We supply cutting modules to a large maker of robotic mowers, who scores us on returns and reopens terms every year.
We need a new module that drives the blade disc and sets its height by power.

Positions are (x, y) in mm from the blade axis.

1. Volume: 60,000 a year.
2. Blade drive: 2,500 rpm, 0.12 N m rated, 0.3 N m peak, about 40 W from the mower's 18 V three-phase inverter. The inverter brakes the blade, needs rotor position and motor temperature, and cuts back at 90 °C. Mowing takes half the rated power. Air reaches 40 °C.
3. Height: 30 mm of travel in 12 s at most, with the disc's face 16.5 to 46.5 mm below the chassis plane. Lift rated at 50 N. It holds without power and reports height within 3 mm.
4. Payload: a 220 mm disc and skid plate, 0.4 kg together. The disc runs level within 1.5 mm across.
5. Ground contact at any height: 100 N sideways at the disc's face, 100 N upward at the spindle's tip.
6. Disc: 15 mm pilot, three M4 screws on a 27.5 mm circle, three pegs for 4 mm holes on 23.5 mm. Skid plate: 6000 bearing and M5 screw, ending 23 mm below the disc's face.
7. Chassis: M5 screws at (-5, ±69) and (-64.5, 0), seats 20 mm above the chassis plane; M4 at (56.3, ±39.2), seats at 14.5 mm; a locating peg for a 12 mm bore at (119, 27.5).
8. Wet grass below, dry space above. The mower's bellows grips a 78 mm groove on the moving part and may pull 10 N.
9. Room: 240 x 180 mm, 195 mm deep with the blade lowest. Leads may rise 60 mm more and end in the mower's 16-way loom plug. Mass: 1.3 kg at most.
10. The blade motor can be changed with hand tools, leaving the height setting assembled.
11. We mould plastics and assemble by hand. No mould may need more than two slides, and we have no welding.

**Design reasoning**

**What the ground does to the spindle**

The blade needs little power: 0.12 N m at 262 rad/s is 31 W. The hard cases are mechanical. A 100 N side knock acts at the disc, well in front of any guide. A 100 N upward knock must not drive the height setting back. The moving parts and payload weigh about 10 N, the bellows may add 10 N, and friction brings the lift to about 30 N. I check the lift at 50 N.

**Move the whole motor**

A fixed motor with a sliding splined spindle would keep the leads still. But the disc would still need a bearing that travels with it, so the moving carrier remains and a spline is added. I put the motor in a cup-shaped carrier and move both. The leads then have to follow 30 mm of travel.

**Two rods instead of a sliding sleeve**

The carrier's tube could slide directly in the housing. About 57 mm stays engaged at the lowest setting. With 0.4 mm of clearance, which a moulded tube this wide needs, the 220 mm disc tilts 0.4 / 57 x 220 = 1.5 mm. That uses the whole allowance.

Instead, two ground 6 mm rods stand 99 mm apart. Two bronze bushes, 43 mm between centres, run on one rod with 0.04 mm of play. A fork on the other rod stops rotation. It is open outward, so the carrier may swell without binding.

The disc's face is 62.5 mm below the lower bush's centre. A 100 N side load puts 100 x (43 + 62.5) / 43 = 245 N on that bush, or 6.8 MPa over its 6 x 6 mm. With the carrier raised and the rod's ends taken as pinned, the floor seat carries 130 N at a lever of 37 mm. That is 4.8 N m, or about 230 MPa in the rod. An upward knock at the same moment acts 55 mm from the screw and adds up to 100 x 55 / 43 = 128 N to each bush. The rod then sees at most about 340 MPa, which hardened 420 stainless carries easily.

**A screw that stays where it stops**

A rack on a 14-tooth module 1 pinion would need 50 N x 7 mm = 0.35 N m, and a 100 N knock would push back on it with 0.7 N m. A Tr10 x 2 screw has a lead angle of 4.05 degrees. Greased at a friction of 0.08, its 15 degree flanks give a friction angle of 4.7 degrees, so it holds.

Thread and thrust washer take about 1 N mm per newton of lift. At 50 N that is 50 N mm at the screw and 25 N mm at the pinion through 2:1 gears. With gear and guide losses I estimate 35 N mm. The 25 mm gearmotor is rated at 50 N mm and 200 rpm. The screw turns at 100 rpm, and 30 mm takes 9 s.

The gearmotor stands 42 mm from the screw, clear of the tower that holds the screw's upper end. A direct 2:1 pair over that distance needs a wheel of 28 mm pitch radius, which would cut into the carrier. An idler between 14 and 28 teeth solves this.

The driver limits the gearmotor to 0.15 N m, which is 0.3 N m at the screw and about 300 N at a stop. The nut meets two ribs in the tower at the top. The carrier's lug meets two steps of the housing at the bottom.

**A closed motor on the blade's own shaft**

A small fast motor with a gearbox would add gears, their bearings and their wear. A bought stator 52 mm across and 18 mm long, with a 30 mm magnet rotor, drives the blade directly. Rated torque asks 0.12 / (2π x 0.015² x 0.018) = 4.7 kPa at the rotor's surface, which is modest.

The stator is pressed into a drawn steel can, so heat passes straight into the can. Two 608 bearings stand 43 mm apart. The side knock puts 149 N on the front one. At the shaft's 7.6 mm circlip groove, 100 N x 17.5 mm gives 41 MPa.

Three Hall latches and a thermistor share a ring-shaped board. The motor's socket stands on the same board and reaches out through the can, so no loose wires run inside.

**Water stays on the blade's side**

The carrier's end is closed except for the motor's pilot and screws. One flat gasket seals round all of them, and a lip seal runs on the shaft. The shield's screw holes are blind. The can's rear, with its socket window, is not sealed: it relies on the mower's dry space and bellows.

**Knowing the height**

A magnet in the carrier's lug trips a switch 1 mm before the upper stop. A magnet in the idler then gives one pulse per 1.5 mm. After power is lost during a move, the lift must find its upper position again.

**Tools for 60,000 a year**

- Housing, gear cover and rear cap are moulded in PP-GF30, which takes up almost no water. All three use straight-pull moulds.
- The carrier sits against the warm motor and is PA6-GF30. Its guide column, fork and bellows ridges need two slides.
- The front shield is die-cast A380, then turned where bearing, seal and can sit.
- The can is drawn from 1.5 mm DC01 and bored. It is pressed on the shield and staked at three places, so no weld is needed.
- The hub is turned from 6061-T6 and the shaft from 420, hardened and ground. The rotor core is sintered.
- Pinion and screw gear are acetal, and the idler between them is PA6, a pair that wears less than acetal on acetal.

**Leads that follow the stroke**

The phase lead and sensor lead are tied to a rib of the carrier. They rise in a free arch behind the cap, pass a grommet and run down a channel to the loom plug. A slot in the cap lets them in with their plugs already fitted.

**Assembly and motor change**

The motor is built first and screwed into the carrier from the front. The hub and lift screw follow. The housing receives its rods, bushes and idler, then the carrier from the rear. Gear cover, cap and height board close it, and the ready-made loom goes in last. Clips and hooks hold the covers until their screws are in.

To change the motor, the fitter pulls its plug, cuts one tie, slides off the hub after backing out two set screws, and removes three M4 screws. The 54.5 mm motor leaves through the cap's 72 mm opening.

**Check against the brief**

1. Volume: the tools suit 60,000 a year, but cycle and assembly times aren't shown and have to be worked out.
2. Blade drive: speed and rated torque are within the motor set's rating; peak torque to be tested. Hall latches and thermistor report position and temperature; braking is to be tested. Input is 31.4 W plus an estimated 8.6 W of losses, so 40 W with no margin. I estimate a 54 K rise at full rating. Mowing at half power is fine on that estimate (50 K allows 8.0 W, and half the torque quarters the copper loss), but continuous full rating in 40 °C air reaches 94 °C and is cut back: missed there. Before release the motor set needs a longer stator and rotor that lose at most 7 W at full rating: 54 x 7 / 8.6 = 44 K, or 84 °C, with the thermistor's reading to be tested. Their length has to be worked out with the supplier, and they add mass and a longer can. The model doesn't have this change yet: it still has the 18 mm stator, with the present rotor and can.
3. Height: 30 mm in 9 s, with the disc's face from 16.5 to 46.5 mm, met. Lift of 50 N is met on the torque estimate, to be tested. Holding is met on paper with only 0.7 degrees between lead and friction angles, so vibration must be tested. Height error is at most 1.5 + 0.35 for homing + 0.5 end play with the tower's scatter + 0.2 thread play = 2.55 mm, met.
4. Level: rod, cap and hub play add up to about 0.9 mm of the 1.5 mm allowed. Squareness of the mouldings comes on top, to be tested.
5. Ground contact: steel parts have ample strength, with about 340 MPa at most in the hardened rods against a yield above 1,000 MPa. The rod's seat in the housing is only 6.5 mm deep in plastic, and the carrier has only about 2 mm of plastic round its bushes. The upward knock ends in the gear cover's plastic tower. All three are to be tested at both ends of travel.
6. Disc and skid plate: 15 mm pilot, M4 on 27.5 mm, 4 mm holes on 23.5 mm, 9.99 mm journal with M5, ending 51.5 - 28.5 = 23 mm below the face, met.
7. Chassis: 5.2 mm holes with seats at 20 mm, 4.5 mm holes at 14.5 mm and a 12 mm bore, all at the given positions, met.
8. Bellows groove: 2 x 39 = 78 mm, met. Sealing to be tested; a torn bellows exposes the motor's open rear. This stays open: unless the buyer can show that a tear is noticed, the rear needs a cover.
9. Room: 217 x 161 mm and 174.5 mm deep at the lower stop, within 240 x 180 x 195 mm, met. The leads rise about 45 mm at most and end in the 16-way plug, met. Mass is estimated at 1.0 to 1.15 kg with the present motor set, to be weighed with the longer one, which may add 0.15 kg up to the 1.3 kg limit.
10. Motor change: 54.5 mm passes the 72 mm opening with the lift assembled, met.
11. Two slides at most (carrier) and no welding (staked can): met.

design.py (build123d, millimetres) builds the pieces and their assembly, and ends with product, the parts list, where each made piece names the folder of its shop programs. Its other words: bodies: what moves as one, the first standing still; joins: how the copies of a body hold; joints: a tree, each at 0 in the pose drawn; flexible: thin and springy; stops: copies that meet at the end of a range; couples: gears, screws, belts and cables; cables: drawn only; order: each copy with the way it comes from, and how far; show: about six seconds of the product at work; stands: false if it is held, hung or bolted down; mounted: what a wall, door or bench holds; set: formed after fitting; part_of: the larger machine; in_place: wound, tied or threaded where it sits; yearly: how many are made in a year; spec: the ratings, loads, sizes and flows of such a product; lead: screwed in along its way; drives: what moves each axis; tools: tool points with their payload. Part 1 of 3:

FILE: design.py
"""Cutting module of a robotic mower: a blade motor in a carrier that a lead screw raises and lowers."""
import functools
import math

from build123d import *


# The module's frame: Z along the spindle from the housing's face to the cap, X toward the gear case.
# Outlines are corners (x, y) or (x, y, radius), counter-clockwise. The housing is symmetric about XZ.
WALL = 2.5
DRAFT = 0.75
RIB_DRAFT = 0.5
AXIS_HEIGHT = 81.0

# Housing
CASE_DEPTH = 17.0
EDGE_R = 0.5
TRAY_FLOOR = CASE_DEPTH + WALL
RIM = 89.0
CASE_END = 132.7
TRAY_SIDE = 63.4
TRAY_KNEE = 58.0
TRAY_TAPER = 5.5
TRAY_END = TRAY_SIDE - (CASE_END - TRAY_KNEE) * math.tan(math.radians(TRAY_TAPER))
SLEEVE_HALF = [(47.7, 41.5), (38.2, 51.3, 1.5), (28, 44.6, 5), (23.6, 53.8, 2.5), (-10.8, 68.4, 56), (-39.3, 43.6, 2), (-50.4, 42.6, 0.8)]
SLEEVE_BACK = (-59.3, 0, 180)
CASE_HALF = [(CASE_END, 42.6, 6), (92, 47.7), (62.7, 38.7), (62.7, 33.5), (64.9, 30.6), (61.5, 27.3), (58.4, 30.9), (45.5, 30.3, 8)]
TRAY_HALF = [(CASE_END, TRAY_END, 7), (TRAY_KNEE, TRAY_SIDE), (4, TRAY_SIDE)]
SHELF_HALF = [(62, 50.3), (38.2, 50.3)]
# Seen along Y, as (x, z): the front of tray and cable channel, the rail beside the ear, the open rear
CHANNEL_TOP = 79.4
CHANNEL = [(7.5, CHANNEL_TOP), (34, CHANNEL_TOP, 2), (51, CASE_DEPTH, 11), (140, CASE_DEPTH), (140, 95), (7.5, 95)]
RAIL = [(5, 20), (9, 20), (16.1, 80), (16.1, RIM), (5, RIM)]
TRAY_REAR = [(145, 25), (145, 100), (25, 100), (25, RIM), (41.5, RIM, 9), (55.7, 39), (113, 38, 4), (121, 27, 6), (128, 25)]
RAIL_ROOM = {30: [(5.4, 54), (8, 54), (8, 59.8), (7.8, 59.8), (5.4, 58.8)], 92: [(4.8, 54), (14.7, 54), (14.7, 62.1), (12, 62.1), (4.8, 59.4)]}  # sections by z
FENCE = [(42.7, 19.6), (46.3, 19.6), (46.3, 42), (42.7, 42)]
FENCE_TIE = [(42.9, 39.5), (46.1, 41.8), (38.5, 49.6), (36, 47)]
FENCE_TIE_TOP = 60.0
CORNER = [(-21, 45), (-21, 62.3), (-54, 52.6, 14), (-62, 34, 3), (-50, 27)]
CORNER_Z = 80.0
MOUTH_D, MOUTH_STEP_D, MOUTH_STEP, MOUTH_LIP = 88.0, 94.4, 0.8, 4.0
EAR_Z, EAR_PLATE, EAR_DEPTH, EAR_R, EAR_HOLE = 20.0, 3.0, 8.0, 11.5, 5.2
EAR_EDGE_R, EAR_FLARE, EAR_FOOT = 1.0, 1.8, 5.6
SIDE_EAR, END_EAR = (-5, 69), (-64.5, 0)
SIDE_EAR_CUP = [(-13.8, 60.7, 8), (4.2, 60.7, 2), (4.2, 78, 8.8), (-13.8, 78, 8.8)]
END_EAR_CUP = [(-57.5, -9, 2), (-57.5, 9, 2), (-73.5, 9, 8.8), (-73.5, -9, 8.8)]
GUSSET_SPAN, GUSSET_T = 14.0, 2.0
EAR_BASE = [(-22, 50), (0, 50), (0, 64), (-22, 64, 1)]
EAR_GROOVE = [(-24, 63.9), (-11, 63.9, 5), (-4, 61.2, 6), (2.5, 61.2, 6), (8.4, 63.4), (8.4, 85), (-24, 85)]
END_EAR_RELIEF = [(-57.2, -14), (-57.2, 14), (-80, 14), (-80, -14)]
EAR_BASE_ROOM = [(-19.4, 50), (-12.5, 50), (-12.5, 61), (-19.4, 61)]
TAB = [(-49, 38.8), (-49, 42.2), (-59, 42.2, 1.5), (-59, 38.8, 1.5)]
TAB_Z = (13.0, 18.0)
TAB_RELIEF = [(-53.3, 38.2), (-53.3, 42.9), (-66, 42.9), (-66, 38.2)]
MOUNT, MOUNT_D, MOUNT_HOLE, MOUNT_Z = (56.3, 39.2), 8.5, 4.5, 14.5
BUMP, BUMP_D, PEG_D, PEG_LENGTH = (92, 47), 8.4, 3.8, 4.0
WELLS, WELL_D, WELL_POST = [(78.5, 30), (78.5, -30), (124.8, -14)], 7.2, 11.6
SOCKET, SOCKET_MOUTH, SOCKET_POST, SOCKET_Z = (119, 27.5), 16.0, 19.6, 3.0
SOCKET_BUSH = (12.0, 15.0, 12.0)
CLIPS, CLIP_W, CLIP_SLOT, CLIP_ROOT, CLIP_WINDOW, CLIP_BARB = (71.0, 98.0), 8.4, 3.0, 33.3, 6.8, 1.6
CLIP_CATCH, CATCH_GAP = 0.4, 0.3
CLIP_T, CLIP_RAMP, CLIP_RAMP_LENGTH = 1.7, 15.0, 3.0
HOOK_X, HOOK_W, HOOK_T, HOOK_BARB, HOOK_TIP = 21.5, 6.4, 1.8, 0.8, 75.3
HOOK_Y = TRAY_SIDE - WALL + 0.9
CAP_SCREW = (-43, 49)
FLOOR_RIB_T, FLOOR_RIB_TOP = 1.6, 6.5

# Thread-forming screws ST2.9 x 9.5
ST_D, ST_LENGTH, ST_HEAD, ST_PILOT, ST_CLEAR, ST_BOSS = 2.9, 9.5, (5.5, 2.4), 2.3, 3.3, 6.6
M3_HEAD, M4_HEAD = (5.6, 2.4), (8.0, 3.1)
PLASTIC_FIT = 0.08  # the interference of steel and bronze in a moulded seat; pins, rods and sleeves of 6 and under get half

# Slide: two ground rods stand between the housing's floor and the cap. Two bushes on the upper rod hold the spindle upright within 0.06 degrees
# at every height; a fork on the lower rod stops it turning, and is free along Y. The nut can stray 0.1 of its 0.25 of radial play.
# Both stops lie close to the screw's axis
ROD_D, ROD_Y, ROD_Z, ROD_LENGTH, ROD_BOSS_D, ROD_BOSS_TOP = 6.0, 49.5, 3.5, 98.0, 10.6, 10.0
RODS = [(0, ROD_Y), (0, -ROD_Y)]
RAISE, LOWER = 13.0, 19.0
GUIDE_Z, CARRIER_TOP = ROD_BOSS_TOP + LOWER + 0.5, 80.0
GUIDE_BORE, GUIDE_BUSH_LENGTH, GUIDE_WALL = 6.04, 6.0, 2.0
LOWER_GUIDE_OD, LOWER_GUIDE_Z = 8.0, GUIDE_Z + 1.5
UPPER_GUIDE_OD, UPPER_GUIDE_Z = 10.0, CARRIER_TOP - GUIDE_BUSH_LENGTH
WEB_ROOT, WEB_T = (26, 27), 3.0
FORK_T, FORK_HALF, FORK_TIP, FORK_PLAY = 4.0, 7.5, 54.0, 0.1
LOWER_STOP = [(42.9, 13.2), (46.1, 13.2), (46.1, 21), (42.9, 21)]
UPPER_STOP_X, UPPER_STOP_T = 6.6, 1.6

# Carrier
END_Z, END_R = -21.5, 35.4
DISH_Z, DISH_R = -19.5, 27.3
LIP_Z, LIP_R, LIP_T, LIP_PITCH = -16.8, 40.2, 1.3, 2.6
TUBE_R = 38.4
END_HOLE_PCD, END_HOLE_D, END_HOLE_DEPTH = 63.5, 3.4, 8.0
ARC_SLOT_R, ARC_SLOT_W, ARC_SLOT_ANGLE = 30.0, 2.2, 34.0
MOTOR_PCD, MOTOR_SCREW_SEAT, MOTOR_SCREW_CUP, MOTOR_SCREW_LENGTH = 35.0, -16.2, 9.2, 8.0
LIMITER = (4.3, 6.0, 3.0)  # a brass sleeve under each motor screw takes its preload off the plastic
MOTOR_Z = MOTOR_SCREW_SEAT + LIMITER[2]
GASKET_ID, GASKET_SEAT_D, GASKET_T, GASKET_GAP = 20.2, 26.2, 2.0, 1.6
STANDOFF_D, GASKET_HOLE, GASKET_EYE = 8.4, 8.6, 12.8
LUG_Z, LUG_TOP, LUG_HALF = 46.0, 58.0, 15.4
# The home magnet lies along the travel, south pole to the front, so its field at the sensor turns round as its middle passes.
# It rises by 7 mT a mm there, and the unipolar switch trips HOME_LAG later, within 0.35 over its tolerance
HOME_MAGNET, HOME_X, HOME_Z, HOME_LAG, OVERTRAVEL = (6.0, 6.0), 66.9, 51.5, 0.6, 1.0
LEAD_RIB_R, LEAD_RIB_T, TIE_Y, TIE_Z = 27.8, 3.2, -29.5, 74.5  # the motor's leads are tied to a rib of the carrier

# Hub: its pilot takes the blade disc, its journal a 6000 bearing of the skid plate
FLANGE_D, FLANGE_Z, FLANGE_T = 35.0, -28.5, 4.0
PILOT_D, PILOT_END = 15.0, -34.5
SHOULDER_D, SHOULDER_END = 12.0, -36.5
JOURNAL_D, TIP_Z = 9.99, -51.5
TIP_THREAD, TIP_THREAD_LENGTH, TIP_DRILL_DEPTH = 5.0, 11.0, 14.0
TAPPED_PCD, TAPPED_D, PEG_PCD, PEG_HOLE = 27.5, 4.0, 23.5, 4.0
HUB_ANGLE = 48.0
# It slides onto the shaft by hand, down to its bore's floor. Two set screws stand in notches of the shaft:
# their floors carry the torque, their sides keep the hub from falling off
HUB_BOSS_D, HUB_BACK, HUB_BORE, HUB_DRILL, HUB_BORE_END = 16.0, -19.0, 7.0, 6.8, -34.0
SET_SCREW_D, SET_SCREW_LENGTH, SET_SCREW_Z, SET_SCREW_ANGLES = 3.0, 5.0, -22.7, (0, 90)
NOTCH_R, NOTCH_W = 2.7, 3.2

# Blade motor
BEARING_ID, BEARING_OD, BEARING_W, BEARING_RACE = 8.0, 22.0, 7.0, 12.5
BALL_CIRCLE, BALL_D = 15.0, 4.0
FRONT_BEARING_Z, REAR_BEARING_Z = -11.0, 32.0
FRONT_SEAT_D, REAR_SEAT_D = 21.99, 22.02
SHAFT_D, SHAFT_BODY_D, SHAFT_TIP, HUB_SEAT_D = 8.005, 10.03, HUB_BORE_END, 6.98
# Circlips DIN 471 8 x 0.8 and DIN 472 22 x 1: groove diameter, groove width, thickness, depth of the ring, depth of the lugs
SHAFT_CIRCLIP, BORE_CIRCLIP = (7.6, 0.9, 0.8, 1.5, 3.2), (23.0, 1.1, 1.0, 2.5, 4.2)
SEAL_OD, SEAL_W, SEAL_Z, SEAL_STOP_D = 16.0, 5.0, -18.3, 15.0
SPIGOT_D, SPIGOT_Z, SHIELD_BOSS_D, SHIELD_BOSS_TOP, SHIELD_TOP = 20.0, -18.5, 27.0, -1.2, -3.5
SHIELD_THREAD_DEPTH, SHIELD_DRILL_DEPTH = 6.1, 7.3
CAN_OD, CAN_T, CAN_Z, CAN_END, CAN_BEND = 54.5, 1.5, -9.0, 28.5, 3.0
CAN_STOCK = 0.2
STATOR_D, CAN_FIT = 52.0, 0.08
CAN_ID = STATOR_D - CAN_FIT
# The can's mouth is staked into a groove of the shield, over its three ribs
STAKE_W, STAKE_DEPTH, STAKE_ARC, SHIELD_RIB_ANGLES = 1.5, 0.6, 9.0, (60, 180, 300)
STAKE_R = STATOR_D / 2 - STAKE_DEPTH
# The wave washer stands on a shoulder that is bored with the rear bearing's seat, clear of the drawn floor
WAVE_ID, WAVE_OD, WAVE_T, WAVES, WAVE_FREE, WAVE_H = 15.8, 21.7, 0.25, 3, 2.3, 1.6
CAN_SEAT_END = REAR_BEARING_Z + BEARING_W + WAVE_H
POCKET_FLOOR = CAN_SEAT_END + 0.3
STATOR_Z, STATOR_LENGTH, STATOR_BORE, STATOR_SLOTS, COIL_END = 1.0, 18.0, 31.0, 9, 3.5
MAGNET_OD, CORE_D, CORE_BORE, ROTOR_Z, ROTOR_LENGTH = 30.0, 24.9, 10.0, STATOR_Z, 21.0
HALL_Z, HALL_OD, HALL_ID, HALL_T, HALL_PIN_R, HALL_PIN_D, HALL_HOLE = 25.0, 49.0, 23.0, 1.6, 21.0, 1.4, 1.6
# Can, stator and Hall board have a tooth and the socket on their own +X. The latches stand over slots, as a star winding needs
MOTOR_ANGLE = -90.0
SLOT_PITCH = 360 / STATOR_SLOTS
HALL_PIN_ANGLES = [k * SLOT_PITCH for k in (1.5, 4.5, 7.5)]
HALL_SENSOR_R, HALL_SENSOR_ANGLES = 14.4, [k * SLOT_PITCH for k in (3.5, 4.5, 5.5)]
HALL_PROP_R, HALL_PROP_ANGLE, HALL_PROP_D = 22.7, 32.0, 3.0
# Molex Micro-Fit 3.0, 2 x 5 ways: the header stands on the Hall board and reaches out through the can, so no wire runs inside the motor
HEADER_X, HEADER_SIZE, HEADER_RAMP, HEADER_GAP = 18.0, (7.4, 19.1, 9.9), 1.4, 0.3
HEADER_ROWS, HEADER_PITCH, HEADER_PEG, HEADER_PEG_D, CONTACT_D = (16.8, 19.8), 3.0, (20.74, 9.0), 1.02, 0.9
BLADE_PLUG_SIZE, BLADE_PLUG_NOSE, BLADE_PLUG_WALL = (6.9, 15.9, 7.0), (5.6, 14.8, 7.0), 0.6

# Leads, over their sheaths
PHASE_LEAD_D, HALL_LEAD_D, HEIGHT_LEAD_D = 5.6, 4.7, 4.7
GROMMET_HOLE, GROMMET_LIP, GROMMET_PITCH, GROMMET_GRIP = (14.6, 8.2), 1.0, 6.4, 0.3
TIE_W, TIE_T, TIE_PITCH = 2.5, 1.0, 7.6

# Lift drive
MODULE, PRESSURE_ANGLE, BACKLASH, SHIFT = 1.0, 20.0, 0.3, 0.2
PINION_TEETH, IDLER_TEETH, WHEEL_TEETH = 14, 21, 28
SCREW_X = 55.0
IDLER_X = SCREW_X + MODULE * (WHEEL_TEETH + IDLER_TEETH) / 2
PINION_X = IDLER_X + MODULE * (IDLER_TEETH + PINION_TEETH) / 2
GEAR_Z, GEAR_W = 9.9, 6.5
TOOTH_POINT, POINT_THICKNESS = 1.0, 0.15  # the ends that slide into mesh are pointed over this length, to this share of their thickness
THREAD_D, LEAD, THREAD_ROOT, NUT_BORE, NUT_ROOT, GROOVE_TIP, FLANK = 10.0, 2.0, 7.5, 8.0, 10.5, 0.7, 15.0  # Tr10 x 2
THREAD_Z = (17.4, 79.2)
SCREW_Z = (3.0, 86.2)
SCREW_JOURNAL, JOURNAL_LEAD, SEAT_D, SEAT_FLAT, CENTRE_DEPTH = 4.96, 0.8, 7.0, 2.7, 1.8
BUSH_ID, BUSH_OD, BUSH_LENGTH, BUSH_FLANGE, BUSH_FLANGE_T = 5.0, 8.0, 4.0, 11.0, 1.0
WASHER = (5.3, 10.0, 1.0)
END_PLAY = 0.3  # the tower's height scatters by 0.2
LOWER_BUSH_Z = 7.4
SEAT_Z = LOWER_BUSH_Z + BUSH_FLANGE_T + WASHER[2]
UPPER_BUSH_Z = THREAD_Z[1] + END_PLAY + WASHER[2] + BUSH_FLANGE_T
NUT_D, NUT_Z, NUT_FLANGE_T, NUT_SCREW_Y, NUT_CHAMFER = 14.6, 47.0, 3.0, 11.5, 1.4
DOWEL_D, DOWEL_LENGTH = 4.0, 18.0
PULSE_MAGNET, PULSE_R = (4.0, 2.0), 5.8
GEARMOTOR_D, GEARHEAD_LENGTH, GEARMOTOR_LENGTH, GEARMOTOR_PILOT, GEARMOTOR_HOLES = 25.0, 21.0, 52.0, 7.0, 17.0
OUTPUT_D, OUTPUT_FLAT, OUTPUT_LENGTH = 4.0, 1.5, 12.0

# Gear cover and its tower
COVER_TOP = TRAY_FLOOR + WALL
COVER_EDGE = WALL + CLIP_BARB - CLIP_CATCH - 0.3
TOWER_HALF, TOWER_X, TOWER_TOP, TOWER_WALL = 19.2, (46.8, 74.5), RIM - 0.4, 2.3
TOWER_SCREW = (SCREW_X - 1.5, 23.1)  # in line with the lift screw's thrust
COVER_BOSS_H = 8.0
BOARD_X, BOARD_T, BOARD_W, BOARD_PLAY = 76.2, 1.6, 34.0, 0.15
BOARD_Z = (COVER_TOP, TOWER_TOP)
TONGUE_Y, TONGUE_Z = (4.8, 12.0), 17.2
BOARD_POST_H = 14.0
CLAMP_SCREW, CLAMP_PEG, CLAMP_PEG_D = (65.0, 0), (65.0, 8.5), 3.0
PULSE_SENSOR, HOME_SENSOR = (7.4, 20.0), (0, HOME_Z + RAISE - OVERTRAVEL - HOME_LAG)
HOST_SOCKET, MOTOR_SOCKET, SOCKETS_Z = (6, -5.0), (2, 9.0), 81.0  # ways and place of the JST PH sockets
COVER_TIE, TIE_BRIDGE = (84.0, 49.0, COVER_TOP + 4.6), (9.0, 1.8)

# Rear cap
CAP_TOP = 97.0
CAP_HALF = [(57, 27, 3), (46.5, 41, 3), (46.5, 64.6, 12), (7.4, 64.6, 2), (2.8, 60.4, 6), (-4, 60.4, 6), (-11, 63.2, 5), (-22, 62.7), (-54.1, 52.7, 14), (-62.1, 34, 3), (-55.2, 29.5, 2)]
CAP_BACK = (-58.8, 0, 200)
BRIDGE_TOP = 104.0
CAP_SIDE = [(-70, 70), (70, 70), (70, CAP_TOP), (17, CAP_TOP), (16.8, BRIDGE_TOP, 1), (-13, BRIDGE_TOP, 30), (-46, CAP_TOP, 30), (-70, CAP_TOP - 1)]
CAP_BLOCK = [(8.3, 62.8), (16.6, 62.8), (16.6, 65.4, 0.8), (8.3, 65.4, 0.8)]
CAP_LUG = [(-59.6, 38), (-55, 38), (-55, 43.1), (-57.4, 43.1)]
CAP_OPENING, CAP_COLLAR_Z, LEAD_SLOT = 72.0, 94.0, PHASE_LEAD_D + 0.4
CAP_KEY_Y, CAP_KEY_DEPTH, CAP_FIT = 59.6, 6.0, 0.1  # two keys in the sleeve's pockets locate the cap and its rod seats
CAP_GROMMET = (36.5, 49.5)

# Harness plug: it hangs on the loom. The leads enter its wire cover from both ends, and its ribbed nose mates toward the rear
PLUG_X, PLUG_Y, PLUG_Z = (129.5, 138.5), (-11.0, 30.0), (40.0, 51.0)
PLUG_RIBS, PLUG_NOSE_Y, PLUG_NOSE_H = (10.0, 16.0, 22.0), (3.0, 22.5), 6.0
PLUG_WALL, POWER_PITCH, SIGNAL_PITCH = 1.0, 3.0, 2.0


def slope(degrees):
    return math.tan(math.radians(degrees))


def polar(radius, degrees):
    return radius * math.cos(math.radians(degrees)), radius * math.sin(math.radians(degrees))


def both(half, middle=None):
    """A whole outline from the half with y > 0."""
    return [*half, *([middle] if middle else []), *[(c[0], -c[1], *c[2:]) for c in reversed(half)]]


def rect(x0, y0, x1, y1, radius=0):
    return [(x0, y0, radius), (x1, y0, radius), (x1, y1, radius), (x0, y1, radius)]


def outline(corners, grow=0.0, plane=Plane.XY):
    """The face inside the corners, with its sides moved out by grow."""
    points, ends = [Vector(c[0], c[1]) for c in corners], []
    for k, corner in enumerate(corners):
        u, v = (points[k] - points[k - 1]).normalized(), (points[(k + 1) % len(points)] - points[k]).normalized()
        turn = math.atan2(u.cross(v).Z, u.dot(v))
        apex = points[k] + Vector(u.Y + v.Y, -u.X - v.X) * (grow / (1 + u.dot(v)))
        if len(corner) > 2 and corner[2]:
            radius = max(corner[2] + (grow if turn > 0 else -grow), 0.3)
            reach = radius * math.tan(abs(turn) / 2)
            ends.append((apex - u * reach, apex + (v - u).normalized() * radius * (1 / math.cos(turn / 2) - 1), apex + v * reach))
        else:
            ends.append((apex,))
    edges = []
    for k, end in enumerate(ends):
        edges.append(Edge.make_line(ends[k - 1][-1], end[0]))
        if len(end) == 3:
            edges.append(Edge.make_three_point_arc(*end))
    return plane * Face(Wire(edges))


def drafted(corners, z0, z1, angle=DRAFT, inset=0.0, base=None):
    """Two sections for a loft. The outline is true at base (z0 if left out) and grows with z by angle."""
    return [outline(corners, (z - (z0 if base is None else base)) * slope(angle) - inset, Plane.XY.offset(z)) for z in (z0, z1)]


def post(at, d, z0, z1, angle=0.0):
    """A round boss or hole of diameter d at z0, which widens toward z1 by angle."""
    plane, height = Plane((*at, z0), z_dir=(0, 0, 1 if z1 > z0 else -1)), abs(z1 - z0)
    return Solid.make_cone(d / 2, d / 2 + height * slope(angle), height, plane) if angle else Solid.make_cylinder(d / 2, height, plane)


def lead_in(at, d, z, way, size=0.4):
    """The chamfer at the mouth z of a hole that opens toward way."""
    return post(at, d - 0.2, z - way * (size + 0.1), z + way * 0.01, 45)


def profile(points):
    """A half section (radius, z) for a revolve, or an outline (x, z) seen along Y."""
    return outline(points, plane=Plane.XZ)


def ring(inner, outer, z0, z1, edge=0.0):
    a, b = inner / 2, outer / 2
    if not edge:
        return profile(rect(a, z0, b, z1))
    bore = [(a + edge, z1), (a, z1 - edge), (a, z0 + edge), (a + edge, z0)] if a else [(0, z1), (0, z0)]
    return profile([(b - edge, z0), (b, z0 + edge), (b, z1 - edge), (b - edge, z1), *bore])


def upper_half(shape):
    return shape.split(Plane.XZ, Keep.BOTTOM)


# ---------------------------------------------------------------- housing
SLEEVE = both(SLEEVE_HALF, SLEEVE_BACK)
FRONT = both(CASE_HALF + SLEEVE_HALF, SLEEVE_BACK)
EAR = [(-EAR_R, -14), (EAR_R, -14), (EAR_R, EAR_R, EAR_R - 0.2), (-EAR_R, EAR_R, EAR_R - 0.2)]
FLARED_EAR = [EAR[0], (EAR_R + EAR_FLARE, -14), (EAR_R + EAR_FLARE, -EAR_FOOT), (EAR_R, EAR_FLARE - EAR_FOOT + 1, 5), *EAR[2:]]
EARS = [(Location((*SIDE_EAR, 0)), FLARED_EAR), (Location((*END_EAR, 0), (0, 0, 90)), EAR)]
CLIP_PLACES = [Location((x, TRAY_SIDE - (x - TRAY_KNEE) * slope(TRAY_TAPER), 0), (0, 0, -TRAY_TAPER)) for x in CLIPS]
HOOK_Z = COVER_TOP + CATCH_GAP


def rounded_front(sections, radius):
    """A loft with the edges of its front face rounded."""
    with BuildPart() as body:
        loft(sections, ruled=True)
        if radius:
            fillet(body.edges().group_by(Axis.Z)[0], radius)
    return body.part


def housing_shape(inset):
    """Gear case, sleeve, tray and rear corner as one closed shape: the outside, or with an inset the room in it."""
    top = RIM + inset
    with BuildPart() as shape:
        with BuildPart() as tray:
            loft(drafted(both(TRAY_HALF), CASE_DEPTH + inset, top, inset=inset, base=0), ruled=True)
            with BuildPart(mode=Mode.INTERSECT):
                extrude(outline(CHANNEL, -inset, Plane.XZ), 80, both=True)
                if not inset:
                    extrude(profile(RAIL), 80, both=True)
                loft(drafted(both(SHELF_HALF), CASE_DEPTH + inset, top, inset=inset, base=0), ruled=True)
        add(rounded_front(drafted(FRONT, inset, CASE_DEPTH + inset, inset=inset, base=0), 0 if inset else EDGE_R))
        loft(drafted(SLEEVE, CASE_DEPTH + inset, top, inset=inset, base=0), ruled=True)
        loft(drafted(CORNER, CORNER_Z + inset, top, inset=inset), ruled=True)
    return shape.part


@functools.cache
def housing_body():
    """All that the housing's front shows, carried through to the rim."""
    with BuildPart() as body:
        add(housing_shape(0))
        for place, ear in EARS:
            add(rounded_front([place * face for face in drafted(ear, EAR_Z, RIM)], EAR_EDGE_R))
            for u in (-GUSSET_SPAN / 2, GUSSET_SPAN / 2):
                toe = outline(rect(u - GUSSET_T / 2 + 0.25, -14, u + GUSSET_T / 2 - 0.25, -11.5), plane=Plane.XY.offset(1))
                root = outline(rect(u - GUSSET_T / 2, -14, u + GUSSET_T / 2, -1), plane=Plane.XY.offset(EAR_Z + 0.5))
                loft([place * toe, place * root], ruled=True)
        loft(drafted(EAR_BASE, EAR_Z, RIM), ruled=True)
        loft(drafted(TAB, TAB_Z[0], RIM, RIB_DRAFT), ruled=True)
        add(post(MOUNT, MOUNT_D, CASE_DEPTH + 1, MOUNT_Z, -3))
        add(Pos(*BUMP) * Solid.revolve(profile([(0, 0), (BUMP_D / 2, 0, 1.5), (BUMP_D / 2 + 0.3, CASE_DEPTH + 1), (0, CASE_DEPTH + 1)]), 360, Axis.Z))
        add(upper_half(body.part), mode=Mode.REPLACE)
        mirror(about=Plane.XZ)
    return body.part


@functools.cache
def housing_openings():
    """The mouth, wells, slots and windows that open to the front."""
    with BuildPart() as openings:
        for place in CLIP_PLACES:
            half = CLIP_W / 2 + CLIP_SLOT
            loft([place * face for face in drafted(rect(-half, -CLIP_WINDOW, half, 2), CASE_DEPTH - 0.5, HOOK_Z, -DRAFT)], ruled=True)
            for u in (-half + 0.1, CLIP_W / 2):
                loft([place * face for face in drafted(rect(u, -WALL - CLIP_BARB - 0.4, u + CLIP_SLOT - 0.1, 1.8), HOOK_Z, CLIP_ROOT, -DRAFT)], ruled=True)
        loft(drafted(rect(HOOK_X - HOOK_W / 2 - 1, HOOK_Y - HOOK_T - 2, HOOK_X + HOOK_W / 2 + 1, HOOK_Y + 0.1), CHANNEL_TOP - 0.1, CHANNEL_TOP + WALL + 0.1, -1), ruled=True)
        add([post(SIDE_EAR, EAR_HOLE, EAR_Z - 0.1, EAR_Z + EAR_PLATE + 0.1, -1), post(MOUNT, MOUNT_HOLE, MOUNT_Z - 0.1, TRAY_FLOOR + 0.1, -1)])
        mirror(about=Plane.XZ)
        add(post(END_EAR, EAR_HOLE, EAR_Z - 0.1, EAR_Z + EAR_PLATE + 0.1, -1))
        mouth, step = MOUTH_D / 2, MOUTH_STEP_D / 2
        revolve(profile([(0, -1), (step + 0.1, -1), (step, MOUTH_STEP + 0.4), (step - 1.2, MOUTH_STEP + 0.4), (step - 1.4, MOUTH_STEP), (mouth + 0.6, MOUTH_STEP),
                         (mouth + 0.1, MOUTH_STEP + 0.5), (mouth, MOUTH_LIP + 0.1), (0, MOUTH_LIP + 0.1)]))
        for well in WELLS:
            add([post(well, WELL_D, -0.1, CASE_DEPTH, -DRAFT), post(well, ST_CLEAR, CASE_DEPTH, TRAY_FLOOR + 0.1, -1)])
        bore = SOCKET_BUSH[0] / 2 + 0.1
        add(Pos(*SOCKET) * Solid.revolve(profile([(0, -0.1), (SOCKET_MOUTH / 2 + 0.1, -0.1), (bore + 0.1, 1.8), (bore, SOCKET_Z + 0.1), (0, SOCKET_Z + 0.1)]), 360, Axis.Z))
    return openings.part


def floor_rib(a, b, top=FLOOR_RIB_TOP):
    way = Vector(*b) - Vector(*a)
    place = Location((*a, 0), (0, 0, math.degrees(math.atan2(way.Y, way.X))))
    return [place * face for face in drafted(rect(0, -FLOOR_RIB_T / 2, way.length, FLOOR_RIB_T / 2), 1, top, -1)]


def housing_room():
    """The inside, less its posts and ribs."""
    with BuildPart() as room:
        add(housing_shape(WALL))
        loft(drafted(EAR_BASE_ROOM, EAR_Z + WALL, RIM + 1, RIB_DRAFT), ruled=True)
        loft([outline(corners, plane=Plane.XY.offset(z)) for z, corners in RAIL_ROOM.items()], ruled=True)
        add([post((0, 0), MOUTH_STEP_D + 1.6, 1, MOUTH_LIP, -10), post(RODS[0], ROD_BOSS_D, 1, ROD_BOSS_TOP, -1)], mode=Mode.SUBTRACT)
        for x in (-EAR_R, 0, EAR_R):
            loft(floor_rib(RODS[0], (x, TRAY_SIDE), ROD_BOSS_TOP - 0.5), ruled=True, mode=Mode.SUBTRACT)
        add([post(RODS[0], ROD_D - PLASTIC_FIT / 2, ROD_Z, ROD_BOSS_TOP + 0.1), lead_in(RODS[0], ROD_D, ROD_BOSS_TOP, 1)])
        add([post(BUMP, BUMP_D, 1, TRAY_FLOOR, -DRAFT), post(CAP_SCREW, ST_BOSS, CORNER_Z + 1, RIM, -DRAFT)], mode=Mode.SUBTRACT)
        loft(floor_rib((SCREW_X, 0), TOWER_SCREW), ruled=True, mode=Mode.SUBTRACT)
        add(post(TOWER_SCREW, ST_BOSS + 0.6, 1, TRAY_FLOOR, -DRAFT), mode=Mode.SUBTRACT)
        add(post(TOWER_SCREW, ST_PILOT + 0.05, TRAY_FLOOR + 0.1, WALL, -RIB_DRAFT))
        add([post(BUMP, PEG_D + 0.3, TRAY_FLOOR + 0.1, WALL, -RIB_DRAFT), lead_in(BUMP, PEG_D + 0.3, TRAY_FLOOR, 1), post(CAP_SCREW, ST_PILOT, RIM + 0.1, CORNER_Z + 1.3)])
        wall = -WALL + HOOK_Z * slope(DRAFT)
        tip, back = wall - CLIP_BARB, wall + WALL - CLIP_T + 0.3
        knee, knee_z = tip + CLIP_RAMP_LENGTH * slope(CLIP_RAMP), HOOK_Z + 0.5 + CLIP_RAMP_LENGTH
        barb = [(tip, HOOK_Z), (back, HOOK_Z), (back, knee_z + back - knee), (knee, knee_z), (tip + 0.02, HOOK_Z + 0.5)]
        for place in CLIP_PLACES:
            loft([place * face for face in drafted(rect(-CLIP_W / 2, -WALL - 1, CLIP_W / 2, -CLIP_T), HOOK_Z + 1, RIM / 2, base=0)], ruled=True)
            extrude(place * outline(barb, plane=Plane.YZ), CLIP_W / 2 + 0.8, both=True, mode=Mode.SUBTRACT)
        add(upper_half(room.part), mode=Mode.REPLACE)
        mirror(about=Plane.XZ)
        screw, idler, pinion = (SCREW_X, 0), (IDLER_X, 0), (PINION_X, 0)
        for a, b in [(screw, (CASE_END, 0)), (idler, WELLS[0]), (idler, WELLS[1]), (pinion, SOCKET), (pinion, (PINION_X + 20, -45))]:
            loft(floor_rib(a, b), ruled=True, mode=Mode.SUBTRACT)
        loft(drafted(rect(WELLS[2][0], WELLS[2][1] - 3.5, CASE_END, WELLS[2][1] + 3.5), 1, TRAY_FLOOR, -DRAFT), ruled=True, mode=Mode.SUBTRACT)
        socket_top = SOCKET_Z + SOCKET_BUSH[2] + 0.5
        add([post(well, WELL_POST, 1, TRAY_FLOOR, -DRAFT) for well in WELLS], mode=Mode.SUBTRACT)
        add([post(SOCKET, SOCKET_POST, 1, socket_top, -DRAFT), post(screw, BUSH_FLANGE + 3.2, 1, SEAT_Z, -1), post(idler, DOWEL_D + 4, 1, GEAR_Z - 0.1, -1)], mode=Mode.SUBTRACT)
        # A collar round the lower bush centres the thrust washer; a ring under the pinion keeps it on its shaft
        add(post(screw, BUSH_FLANGE + 0.2, LOWER_BUSH_Z, SEAT_Z + 0.1, 1))
        add(post(pinion, OUTPUT_D + 4.6, 1, GEAR_Z - 0.5, -1), mode=Mode.SUBTRACT)
        add(post(pinion, OUTPUT_D + 1, GEAR_Z, WALL, -1))
        seats = [(SOCKET, SOCKET_BUSH[1] - PLASTIC_FIT, SOCKET_Z, socket_top), (screw, BUSH_OD - PLASTIC_FIT, WALL, LOWER_BUSH_Z), (idler, DOWEL_D - PLASTIC_FIT / 2, WALL, GEAR_Z - 0.1)]
        for at, d, floor, mouth in seats:
            add([post(at, d, floor, mouth + 0.1), lead_in(at, d, mouth, 1)])
    return room.part


@functools.cache
def make_housing():
    ear_back = EAR_Z + EAR_DEPTH
    with BuildPart() as housing:
        add(housing_body())
        add(housing_room(), mode=Mode.SUBTRACT)
        extrude(profile(TRAY_REAR), 80, both=True, mode=Mode.SUBTRACT)
        # Reliefs behind the ears and tabs
        with BuildPart(mode=Mode.SUBTRACT):
            loft(drafted(EAR_GROOVE, ear_back, RIM + 1), ruled=True)
            loft(drafted(TAB_RELIEF, TAB_Z[1], RIM + 1, RIB_DRAFT), ruled=True)
            loft(drafted(SIDE_EAR_CUP, EAR_Z + EAR_PLATE, RIM + 1, RIB_DRAFT), ruled=True)
            mirror(about=Plane.XZ)
            loft(drafted(END_EAR_RELIEF, ear_back, RIM + 1, RIB_DRAFT), ruled=True)
            loft(drafted(END_EAR_CUP, EAR_Z + EAR_PLATE, ear_back + 1, RIB_DRAFT), ruled=True)
        # The sleeve's wall toward the gear case, open for the tower; its two steps stop the carrier's lug
        with BuildPart():
            loft(drafted(FENCE, WALL - 0.5, RIM, -RIB_DRAFT), ruled=True)
            loft(drafted(LOWER_STOP, WALL - 0.5, LUG_Z - LOWER, -RIB_DRAFT), ruled=True)
            loft(drafted(FENCE_TIE, WALL - 0.5, FENCE_TIE_TOP, -RIB_DRAFT), ruled=True)
            mirror(about=Plane.XZ)
        add(housing_openings(), mode=Mode.SUBTRACT)
    return housing.part


# ---------------------------------------------------------------- covers
CAP = both(CAP_HALF, CAP_BACK)
CAP_GROMMET_PLACE = Location((*CAP_GROMMET, CAP_TOP - CAN_T), (0, 0, 90))


def grommet_hole(grow=0.0):
    length, width = GROMMET_HOLE[0] / 2 + grow, GROMMET_HOLE[1] / 2 + grow
    return rect(-length, -width, length, width, width - 0.1)


@functools.cache
def cap_body():
    with BuildPart() as body:
        loft(drafted(CAP_BLOCK, RIM, BRIDGE_TOP, -1), ruled=True)
        mirror(about=Plane.XZ)
        loft(drafted(CAP, RIM, BRIDGE_TOP + 1, -1), ruled=True)
        extrude(profile(CAP_SIDE), 80, both=True, mode=Mode.INTERSECT)
    return body.part


@functools.cache
def cap_openings():
    """The middle opening, the screw wells, the gaps behind the hooks, and a slot that lets the leads into the grommet's hole with their plug on."""
    with BuildPart() as openings:
        loft(drafted(rect(HOOK_X - 4.2, HOOK_Y, HOOK_X + 4.8, 68), CHANNEL_TOP - CATCH_GAP, BRIDGE_TOP, RIB_DRAFT), ruled=True)
        add([post(CAP_SCREW, ST_HEAD[0] + 0.9, RIM + WALL, BRIDGE_TOP, 1), post(CAP_SCREW, ST_CLEAR, RIM - 0.1, RIM + WALL, 1)])
        mirror(about=Plane.XZ)
        opening = CAP_OPENING / 2
        revolve(profile([(0, CAP_COLLAR_Z - 0.1), (opening, CAP_COLLAR_Z - 0.1), (opening + 0.3, BRIDGE_TOP + 0.1), (0, BRIDGE_TOP + 0.1)]))
        loft([CAP_GROMMET_PLACE * face for face in drafted(grommet_hole(), -0.1, CAN_T + 0.1, 1)], ruled=True)
        end = Vector(CAP_GROMMET[0], CAP_GROMMET[1] - GROMMET_PITCH / 2)
        slot = drafted(rect(opening - 2, -LEAD_SLOT / 2, end.length, LEAD_SLOT / 2), CAP_COLLAR_Z - 0.1, CAP_TOP + 0.1, 2)
        loft([face.rotate(Axis.Z, math.degrees(math.atan2(end.Y, end.X))) for face in slot], ruled=True)
    return openings.part


@functools.cache
def make_rear_cap():
    under, catch = CAP_TOP - WALL, CHANNEL_TOP - CATCH_GAP
    with BuildPart() as cap:
        # Screw wells, locating lugs and snap hooks
        add(post(CAP_SCREW, ST_HEAD[0] + 4.7, RIM, BRIDGE_TOP, 1))
        loft(drafted(CAP_LUG, CORNER_Z, CAP_TOP, RIB_DRAFT), ruled=True)
        key = rect(EAR_BASE_ROOM[0][0], CAP_KEY_Y, *EAR_BASE_ROOM[2])
        tip = drafted(key, RIM - CAP_KEY_DEPTH, RIM, RIB_DRAFT, CAP_FIT + 0.6, EAR_Z + WALL)[0]
        loft([tip, *drafted(key, RIM - CAP_KEY_DEPTH + 1.5, BRIDGE_TOP, RIB_DRAFT, CAP_FIT, EAR_Z + WALL)], ruled=True)
        # Seats of the guide rods, ribbed to collar and skirt
        add(post(RODS[0], ROD_BOSS_D - 0.8, CAP_COLLAR_Z, BRIDGE_TOP, 1))
        loft(drafted(rect(-0.8, CAP_OPENING / 2 + 1, 0.8, CAP_KEY_Y - 0.5), CAP_COLLAR_Z + 1, BRIDGE_TOP, 1), ruled=True)
        with BuildPart():
            hook = [(HOOK_Y - HOOK_T + 0.2, HOOK_TIP), (HOOK_Y - 0.5, HOOK_TIP), (HOOK_Y + HOOK_BARB + 0.1, catch - 0.7), (HOOK_Y + HOOK_BARB + 0.11, catch),
                    (HOOK_Y + 0.2, catch + 0.5), (HOOK_Y + 0.2, under + 0.5), (HOOK_Y - HOOK_T - 0.2, under + 0.5)]
            extrude(outline(hook, plane=Plane.YZ.offset(HOOK_X)), HOOK_W, both=True)
            loft(drafted(rect(HOOK_X - HOOK_W / 2, 55, HOOK_X + HOOK_W / 2, 66), HOOK_TIP - 1, CAP_TOP, RIB_DRAFT), ruled=True, mode=Mode.INTERSECT)
        mirror(about=Plane.XZ)
        # Collar round the opening
        add(post((0, 0), CAP_OPENING + 2 * WALL - 0.6, CAP_COLLAR_Z, BRIDGE_TOP, 1))
        extrude(outline(CAP_SIDE, -1, Plane.XZ), 80, both=True, mode=Mode.INTERSECT)
        with BuildPart():
            add(cap_body())
            with BuildPart(mode=Mode.SUBTRACT):
                loft(drafted(CAP, RIM, BRIDGE_TOP, -1, inset=WALL - 0.3), ruled=True)
                extrude(outline(CAP_SIDE, -WALL, Plane.XZ), 80, both=True, mode=Mode.INTERSECT)
        loft([CAP_GROMMET_PLACE * face for face in drafted(grommet_hole(GROMMET_LIP + 0.3), CAN_T - WALL - 0.1, 0, -3)], ruled=True, mode=Mode.SUBTRACT)
        for rod in RODS:
            add([post(rod, ROD_D + CAP_FIT, CAP_COLLAR_Z, ROD_Z + ROD_LENGTH + 0.4), lead_in(rod, ROD_D + CAP_FIT, CAP_COLLAR_Z, -1, 0.8)], mode=Mode.SUBTRACT)
        add(cap_openings(), mode=Mode.SUBTRACT)
    return cap.part


def cover_side(x):
    return TRAY_SIDE - (x - TRAY_KNEE) * slope(TRAY_TAPER) - COVER_EDGE


COVER = both([(CASE_END - WALL - 0.2, cover_side(CASE_END - WALL), 5), (63, cover_side(63), 1), (63, 30, 4), (TOWER_X[0], 30, 1)])
TOWER = both([(TOWER_X[1], TOWER_HALF, 8), (TOWER_X[0] + 0.2, TOWER_HALF)])
TOWER_ROOM = both([(TOWER_X[1], TOWER_HALF, 8), (TOWER_X[0] - 10, TOWER_HALF)])


@functools.cache
def cover_body():
    """Plate, tower, bosses, board posts and the bridge for the loom's tie."""
    with BuildPart() as body:
        with BuildPart():
            loft(drafted(rect(BOARD_X - 2, BOARD_W / 2 - 1.6, BOARD_X + BOARD_T + 2, BOARD_W / 2 + 2.2, 0.8), COVER_TOP - 1, COVER_TOP + BOARD_POST_H, -RIB_DRAFT), ruled=True)
            loft(drafted(rect(TOWER_X[1] - 6, BOARD_W / 2 - 1, BOARD_X - 1, BOARD_W / 2 + 1.6), COVER_TOP - 1, COVER_TOP + BOARD_POST_H - 1, -RIB_DRAFT), ruled=True)
            mirror(about=Plane.XZ)
        loft(drafted(COVER, TRAY_FLOOR, COVER_TOP, -2), ruled=True)
        loft(drafted(TOWER, TRAY_FLOOR, TOWER_TOP, -RIB_DRAFT), ruled=True)
        add([post(well, ST_BOSS, COVER_TOP - 1, TRAY_FLOOR + COVER_BOSS_H, -1) for well in WELLS])
        (x, y, z), (length, thick) = COVER_TIE, TIE_BRIDGE
        loft(drafted(rect(x - length / 2, y - thick / 2, x + length / 2, y + thick / 2), COVER_TOP - 1, z, -3, base=z), ruled=True)
    return body.part


@functools.cache
def cover_openings():
    """Holes and slots that open to the cover's back."""
    with BuildPart() as openings:
        slot = rect(BOARD_X, -BOARD_W / 2 - 0.1, BOARD_X + BOARD_T, BOARD_W / 2 + 0.1)
        loft(drafted(slot, COVER_TOP, COVER_TOP + BOARD_POST_H + 0.1, RIB_DRAFT, inset=-BOARD_PLAY), ruled=True)
        loft(drafted(rect(BOARD_X - 0.3, TONGUE_Y[0] - 0.3, BOARD_X + BOARD_T + 2, TONGUE_Y[1] + 0.3), TRAY_FLOOR - 0.1, COVER_TOP + 0.1, 2), ruled=True)
        add(post((PINION_X, 0), GEARMOTOR_PILOT + 0.15, TRAY_FLOOR - 0.1, COVER_TOP + 0.1))
        add(lead_in((PINION_X, 0), GEARMOTOR_PILOT + 0.15, COVER_TOP, 1))
        add([post((PINION_X, y), 3.4, TRAY_FLOOR - 0.1, COVER_TOP + 0.1) for y in (-GEARMOTOR_HOLES / 2, GEARMOTOR_HOLES / 2)])
        add([post((TOWER_SCREW[0], side * TOWER_SCREW[1]), ST_CLEAR + 0.2, TRAY_FLOOR - 0.1, COVER_TOP + 0.1) for side in (1, -1)])
        add(post(CLAMP_SCREW, ST_PILOT, TOWER_TOP + 0.1, TOWER_TOP - 8))
        add(post(CLAMP_PEG, CLAMP_PEG_D + 0.2, TOWER_TOP + 0.1, TOWER_TOP - TOWER_WALL - 0.1))
    return openings.part


@functools.cache
def make_gear_cover():
    ceiling = TOWER_TOP - TOWER_WALL
    screw, idler = (SCREW_X, 0), (IDLER_X, 0)
    with BuildPart() as cover:
        add(cover_body())
        loft(drafted(TOWER_ROOM, TRAY_FLOOR, ceiling, -RIB_DRAFT, inset=TOWER_WALL), ruled=True, mode=Mode.SUBTRACT)
        add([post(screw, BUSH_OD + 4.4, UPPER_BUSH_Z, ceiling + 0.5, 1), post(CLAMP_SCREW, ST_BOSS - 0.4, TOWER_TOP - 9.5, ceiling + 0.5, 1)])
        # Two ribs stiffen the tower's top and stop the nut
        for x in (SCREW_X - UPPER_STOP_X, SCREW_X + UPPER_STOP_X):
            rib = rect(x - UPPER_STOP_T / 2, 1.8 - TOWER_HALF, x + UPPER_STOP_T / 2, TOWER_HALF - 1.8)
            loft(drafted(rib, LUG_TOP + NUT_FLANGE_T + RAISE, ceiling + 0.5, RIB_DRAFT, base=ceiling), ruled=True)
        # A ring keeps the locating bush in its seat
        (bore, outside, length), gap = SOCKET_BUSH, 0.3
        add(post(SOCKET, outside - 0.4, SOCKET_Z + length + gap, TRAY_FLOOR + 0.5, 1))
        add(post(SOCKET, bore + 0.2, SOCKET_Z + length, TRAY_FLOOR, -1), mode=Mode.SUBTRACT)
        add(post(idler, DOWEL_D + 3.4, GEAR_Z + GEAR_W + 0.3, TRAY_FLOOR + 0.5, 1))
        add([post((BUMP[0], y), PEG_D - 0.2, TRAY_FLOOR - PEG_LENGTH, TRAY_FLOOR + 0.5, 1.5) for y in (-BUMP[1], BUMP[1])])
        add([post(screw, BUSH_OD - PLASTIC_FIT, UPPER_BUSH_Z - 0.1, SCREW_Z[1] + END_PLAY + 0.4), lead_in(screw, BUSH_OD - PLASTIC_FIT, UPPER_BUSH_Z, -1)], mode=Mode.SUBTRACT)
        add([post(idler, DOWEL_D + 0.15, GEAR_Z + GEAR_W, WALL + DOWEL_LENGTH + 0.3), lead_in(idler, DOWEL_D + 0.15, GEAR_Z + GEAR_W + 0.3, -1)], mode=Mode.SUBTRACT)
        add([post(well, ST_PILOT, TRAY_FLOOR - 0.1, TRAY_FLOOR + COVER_BOSS_H + 0.1) for well in WELLS], mode=Mode.SUBTRACT)
        (x, y, z), half = COVER_TIE, TIE_W / 2 + 0.5
        loft(drafted(rect(x - half, y - half, x + half, y + half), TRAY_FLOOR - 0.1, z - PHASE_LEAD_D / 2, -3), ruled=True, mode=Mode.SUBTRACT)
        add(cover_openings(), mode=Mode.SUBTRACT)
    return cover.part


def make_board_clamp():
    """Its fork holds the top edge of the height board."""
    with BuildPart() as clamp:
        loft(drafted(rect(CLAMP_SCREW[0] - 4.5, -6, BOARD_X + BOARD_T + 2.2, 12.5, 2), TOWER_TOP, TOWER_TOP + WALL, -2), ruled=True)
        for x in (BOARD_X - BOARD_PLAY - 1.6, BOARD_X + BOARD_T + BOARD_PLAY):
            loft(drafted(rect(x, -4, x + 1.6, 10.5), TOWER_TOP - 2, TOWER_TOP + 0.2, 4, base=TOWER_TOP), ruled=True)
        add(post(CLAMP_PEG, CLAMP_PEG_D, TOWER_TOP + 0.2, TOWER_TOP - 2, -3))
        add(post(CLAMP_SCREW, ST_CLEAR, TOWER_TOP - 0.1, TOWER_TOP + WALL + 0.1, -1), mode=Mode.SUBTRACT)
    return clamp.part


# ---------------------------------------------------------------- carrier and hub
MOTOR_SCREWS = [polar(MOTOR_PCD / 2, angle) for angle in (0, 120, 240)]
END_HOLES = [polar(END_HOLE_PCD / 2, angle) for angle in (45, 135, 225, 315)]
NUT_SCREWS = [(SCREW_X, y) for y in (-NUT_SCREW_Y, NUT_SCREW_Y)]


def carrier_lug():
    """The seat of the lift nut, with a pocket for the home magnet."""
    nut, home, (magnet_d, magnet_length) = (SCREW_X, 0), (HOME_X, 0), HOME_MAGNET
    with BuildPart() as lug:
        loft(drafted(both([(HOME_X + 4.3, 4.5, 1), (SCREW_X + 3, LUG_HALF, 5), (33, LUG_HALF)]), LUG_Z, LUG_Z + WALL, -2), ruled=True)
        for x, y in NUT_SCREWS:
            loft(drafted(rect(34, y - 1.1, x, y + 1.1), LUG_Z + 1, LUG_TOP, -1), ruled=True)
        add(post(home, magnet_d + 2.4, LUG_Z + 1, HOME_Z + magnet_length / 2, -RIB_DRAFT))
        add([post(at, ST_BOSS, LUG_Z + 1, LUG_TOP, -1) for at in NUT_SCREWS] + [post(nut, NUT_D + 4.6, LUG_Z + 1, LUG_TOP, -1)])
        add([post(nut, NUT_D + 0.2, LUG_Z - 0.1, LUG_TOP + 0.1, RIB_DRAFT), lead_in(nut, NUT_D + 0.4, LUG_TOP, 1)], mode=Mode.SUBTRACT)
        add([post(at, ST_PILOT, LUG_TOP + 0.1, LUG_TOP - 8.5) for at in NUT_SCREWS], mode=Mode.SUBTRACT)
        add(post(home, magnet_d + 0.1, HOME_Z - magnet_length / 2, LUG_TOP + 0.1, RIB_DRAFT), mode=Mode.SUBTRACT)
    return lug.part


def arm_side(z0, z1):
    """All that lies between two heights, with the slides' draft on each face that they form."""
    (_, root), lean = WEB_ROOT, slope(RIB_DRAFT) * (TRAY_SIDE - WEB_ROOT[1])
    return outline([(root, z0), (TRAY_SIDE, z0 + lean), (TRAY_SIDE, z1 - lean * (z1 < CARRIER_TOP)), (root, z1)], plane=Plane.YZ)


def web(tip, z0, z1):
    """A plate that spreads a guide's load into the tube."""
    with BuildPart() as plate:
        extrude(outline([(-WEB_ROOT[0], WEB_ROOT[1]), WEB_ROOT, tip, (-tip[0], *tip[1:])], plane=Plane.XY.offset(z0)), z1 - z0)
        extrude(arm_side(z0, z1), TUBE_R, both=True, mode=Mode.INTERSECT)
    return plate.part


@functools.cache
def guide_body():
    """The column that holds both guide bushes."""
    half = LOWER_GUIDE_OD / 2 + GUIDE_WALL
    column = [(-half - 0.4, TUBE_R - 2), (half + 0.4, TUBE_R - 2), (half, ROD_Y + half, half - 0.1), (-half, ROD_Y + half, half - 0.1)]
    with BuildPart() as body:
        loft(drafted(column, GUIDE_Z, CARRIER_TOP, 1), ruled=True)
        extrude(arm_side(GUIDE_Z, CARRIER_TOP), TUBE_R, both=True, mode=Mode.INTERSECT)
        add([web((half - 0.5, ROD_Y + 1), z, z + WEB_T) for z in (GUIDE_Z, CARRIER_TOP - WEB_T)])
    return body.part

def guide_room():
    """The column's hollow, and its bore: the smaller bush passes through the seat of the larger."""
    lower, upper, seat_top = (LOWER_GUIDE_OD - PLASTIC_FIT) / 2, (UPPER_GUIDE_OD - PLASTIC_FIT) / 2, LOWER_GUIDE_Z + GUIDE_BUSH_LENGTH
    clear, top = ROD_D / 2 + 0.4, CARRIER_TOP + 0.1
    with BuildPart() as room:
        add(Pos(*RODS[0]) * Solid.revolve(profile([
            (0, GUIDE_Z), (clear, GUIDE_Z), (clear, LOWER_GUIDE_Z), (lower, LOWER_GUIDE_Z), (lower, seat_top), (lower + 0.15, seat_top + 0.6),
            (upper - 0.45, UPPER_GUIDE_Z), (upper, UPPER_GUIDE_Z), (upper, top - 0.5), (upper + 0.4, top), (0, top)]), 360, Axis.Z))
        loft(drafted(rect(-lower, TUBE_R - 5, lower, ROD_Y - upper - GUIDE_WALL - 0.4, 1), GUIDE_Z + WEB_T, top, RIB_DRAFT), ruled=True)
    return room.part


def guide_fork():
    half = ROD_D / 2 + FORK_PLAY
    slot = rect(-half, ROD_Y - half - 0.7, half, FORK_TIP + 3, 1.5)
    with BuildPart() as fork:
        add(web((FORK_HALF, FORK_TIP, 1.5), GUIDE_Z, GUIDE_Z + FORK_T))
        sections = [(0.9, GUIDE_Z), (0, GUIDE_Z + 1), (0, GUIDE_Z + FORK_T)]
        loft([outline(slot, grow, Plane.XY.offset(z)) for grow, z in sections], ruled=True, mode=Mode.SUBTRACT)
    return fork.part.rotate(Axis.Z, 180)


def tie_window():
    """The eye behind the lead rib through which the cable tie passes."""
    half = TIE_W / 2 + 0.4
    eye = rect(-half, TIE_Z - half, half, TIE_Z + half)
    near, far = PHASE_LEAD_D / 2 - TIE_Y, TUBE_R + 1
    with BuildPart() as window:
        loft([outline(eye, (y - near) * slope(3), Plane.XZ.offset(y)) for y in (near, far)], ruled=True)
    return window.part


@functools.cache
def make_carrier():
    bore, seat = SPIGOT_D / 2 + 0.1, MOTOR_Z - GASKET_GAP
    groove, ridge, inside = LIP_R - 1.2, LIP_Z + LIP_PITCH, TUBE_R - 2.9
    with BuildPart() as carrier:
        revolve(profile([
            (0, DISH_Z), (DISH_R - 0.8, DISH_Z, 0.6), (DISH_R, END_Z, 0.6), (END_R, END_Z, 0.5), (END_R + 0.1, END_Z + 2.6), (END_R + 0.5, END_Z + 2.8), (END_R + 0.6, LIP_Z),
            (LIP_R, LIP_Z, 0.4), (LIP_R, LIP_Z + LIP_T - 0.2), (groove, LIP_Z + LIP_T), (groove, ridge - 0.2), (LIP_R, ridge), (LIP_R, ridge + LIP_T - 0.3), (TUBE_R, ridge + LIP_T + 0.2),
            (TUBE_R, GUIDE_Z - 1), (TUBE_R - (CARRIER_TOP - GUIDE_Z) * slope(RIB_DRAFT), CARRIER_TOP), (0, CARRIER_TOP)]))
        add([guide_body(), guide_fork()])
        add(carrier_lug())
        revolve(profile([
            (0, DISH_Z - 0.1), (bore + 0.05, DISH_Z - 0.1), (bore, seat - 0.4), (bore + 0.4, seat), (GASKET_SEAT_D / 2 + 0.2, seat), (GASKET_SEAT_D / 2 + 0.4, DISH_Z + WALL),
            (DISH_R + 1.6, DISH_Z + WALL), (DISH_R + 2.2, END_Z + WALL), (END_R - 2.3, END_Z + WALL), (END_R - 2, LIP_Z + WALL), (inside, LIP_Z + WALL, 1),
            (inside + (CARRIER_TOP - MOTOR_Z) * slope(RIB_DRAFT), CARRIER_TOP + 0.1), (0, CARRIER_TOP + 0.1)]), mode=Mode.SUBTRACT)
        rib = [(-LEAD_RIB_T / 2, 1 - TUBE_R), (LEAD_RIB_T / 2, 1 - TUBE_R), (LEAD_RIB_T / 2, -LEAD_RIB_R, 1.2), (-LEAD_RIB_T / 2, -LEAD_RIB_R, 1.2)]
        with BuildPart():
            loft(drafted(rib, END_Z + 1.5, CARRIER_TOP - 1, -RIB_DRAFT), ruled=True)
            revolve(profile([(0, END_Z), (END_R - 1, END_Z), (END_R - 1, LIP_Z + 1), (TUBE_R, LIP_Z + 1), (TUBE_R, CARRIER_TOP), (0, CARRIER_TOP)]), mode=Mode.INTERSECT)
        add([guide_room(), tie_window()], mode=Mode.SUBTRACT)
        add([post(at, MOTOR_SCREW_CUP + 4, DISH_Z + 1, seat, -2) for at in MOTOR_SCREWS] + [post(at, STANDOFF_D, seat - 0.1, MOTOR_Z, -2) for at in MOTOR_SCREWS])
        add([post(at, END_HOLE_D + 4.4, END_Z + 1, END_Z + END_HOLE_DEPTH + 1.8, -1) for at in END_HOLES])
        add([post(at, MOTOR_SCREW_CUP, MOTOR_SCREW_SEAT, DISH_Z - 0.1, 3) for at in MOTOR_SCREWS], mode=Mode.SUBTRACT)
        add([post(at, LIMITER[1] - PLASTIC_FIT / 2, MOTOR_Z + 0.1, MOTOR_SCREW_SEAT - 0.1) for at in MOTOR_SCREWS], mode=Mode.SUBTRACT)
        add([post(at, END_HOLE_D, END_Z - 0.1, END_Z + END_HOLE_DEPTH, -RIB_DRAFT) for at in END_HOLES], mode=Mode.SUBTRACT)
        add([lead_in(at, END_HOLE_D, END_Z, -1) for at in END_HOLES], mode=Mode.SUBTRACT)
        with BuildSketch(Plane.XY.offset(END_Z)):
            SlotArc(Edge.make_three_point_arc(*[polar(ARC_SLOT_R, a) for a in (-ARC_SLOT_ANGLE / 2, 0, ARC_SLOT_ANGLE / 2)]), ARC_SLOT_W)
        extrude(amount=0.8, mode=Mode.SUBTRACT)
    return carrier.part


HUB_TAPPED = [polar(TAPPED_PCD / 2, angle) for angle in (0, 120, 240)]
HUB_PEGS = [polar(PEG_PCD / 2, angle) for angle in (60, 180, 300)]
HUB_FRONT = [(JOURNAL_D / 2 - 0.4, TIP_Z), (JOURNAL_D / 2, TIP_Z + 0.4), (JOURNAL_D / 2, SHOULDER_END), (SHOULDER_D / 2 - 0.2, SHOULDER_END), (SHOULDER_D / 2, SHOULDER_END + 0.2),
             (SHOULDER_D / 2, PILOT_END), (PILOT_D / 2 - 0.3, PILOT_END), (PILOT_D / 2, PILOT_END + 0.3), (PILOT_D / 2, FLANGE_Z), (FLANGE_D / 2 - 0.3, FLANGE_Z),
             (FLANGE_D / 2, FLANGE_Z + 0.3)]
HUB_REAR = [(FLANGE_D / 2, FLANGE_Z + FLANGE_T - 0.3), (FLANGE_D / 2 - 0.3, FLANGE_Z + FLANGE_T), (HUB_BOSS_D / 2, FLANGE_Z + FLANGE_T), (HUB_BOSS_D / 2, HUB_BACK - 0.4),
            (HUB_BOSS_D / 2 - 0.4, HUB_BACK)]
SET_SCREW_PLACES = [Plane((0, 0, SET_SCREW_Z), z_dir=(*polar(1, angle), 0)).location for angle in SET_SCREW_ANGLES]
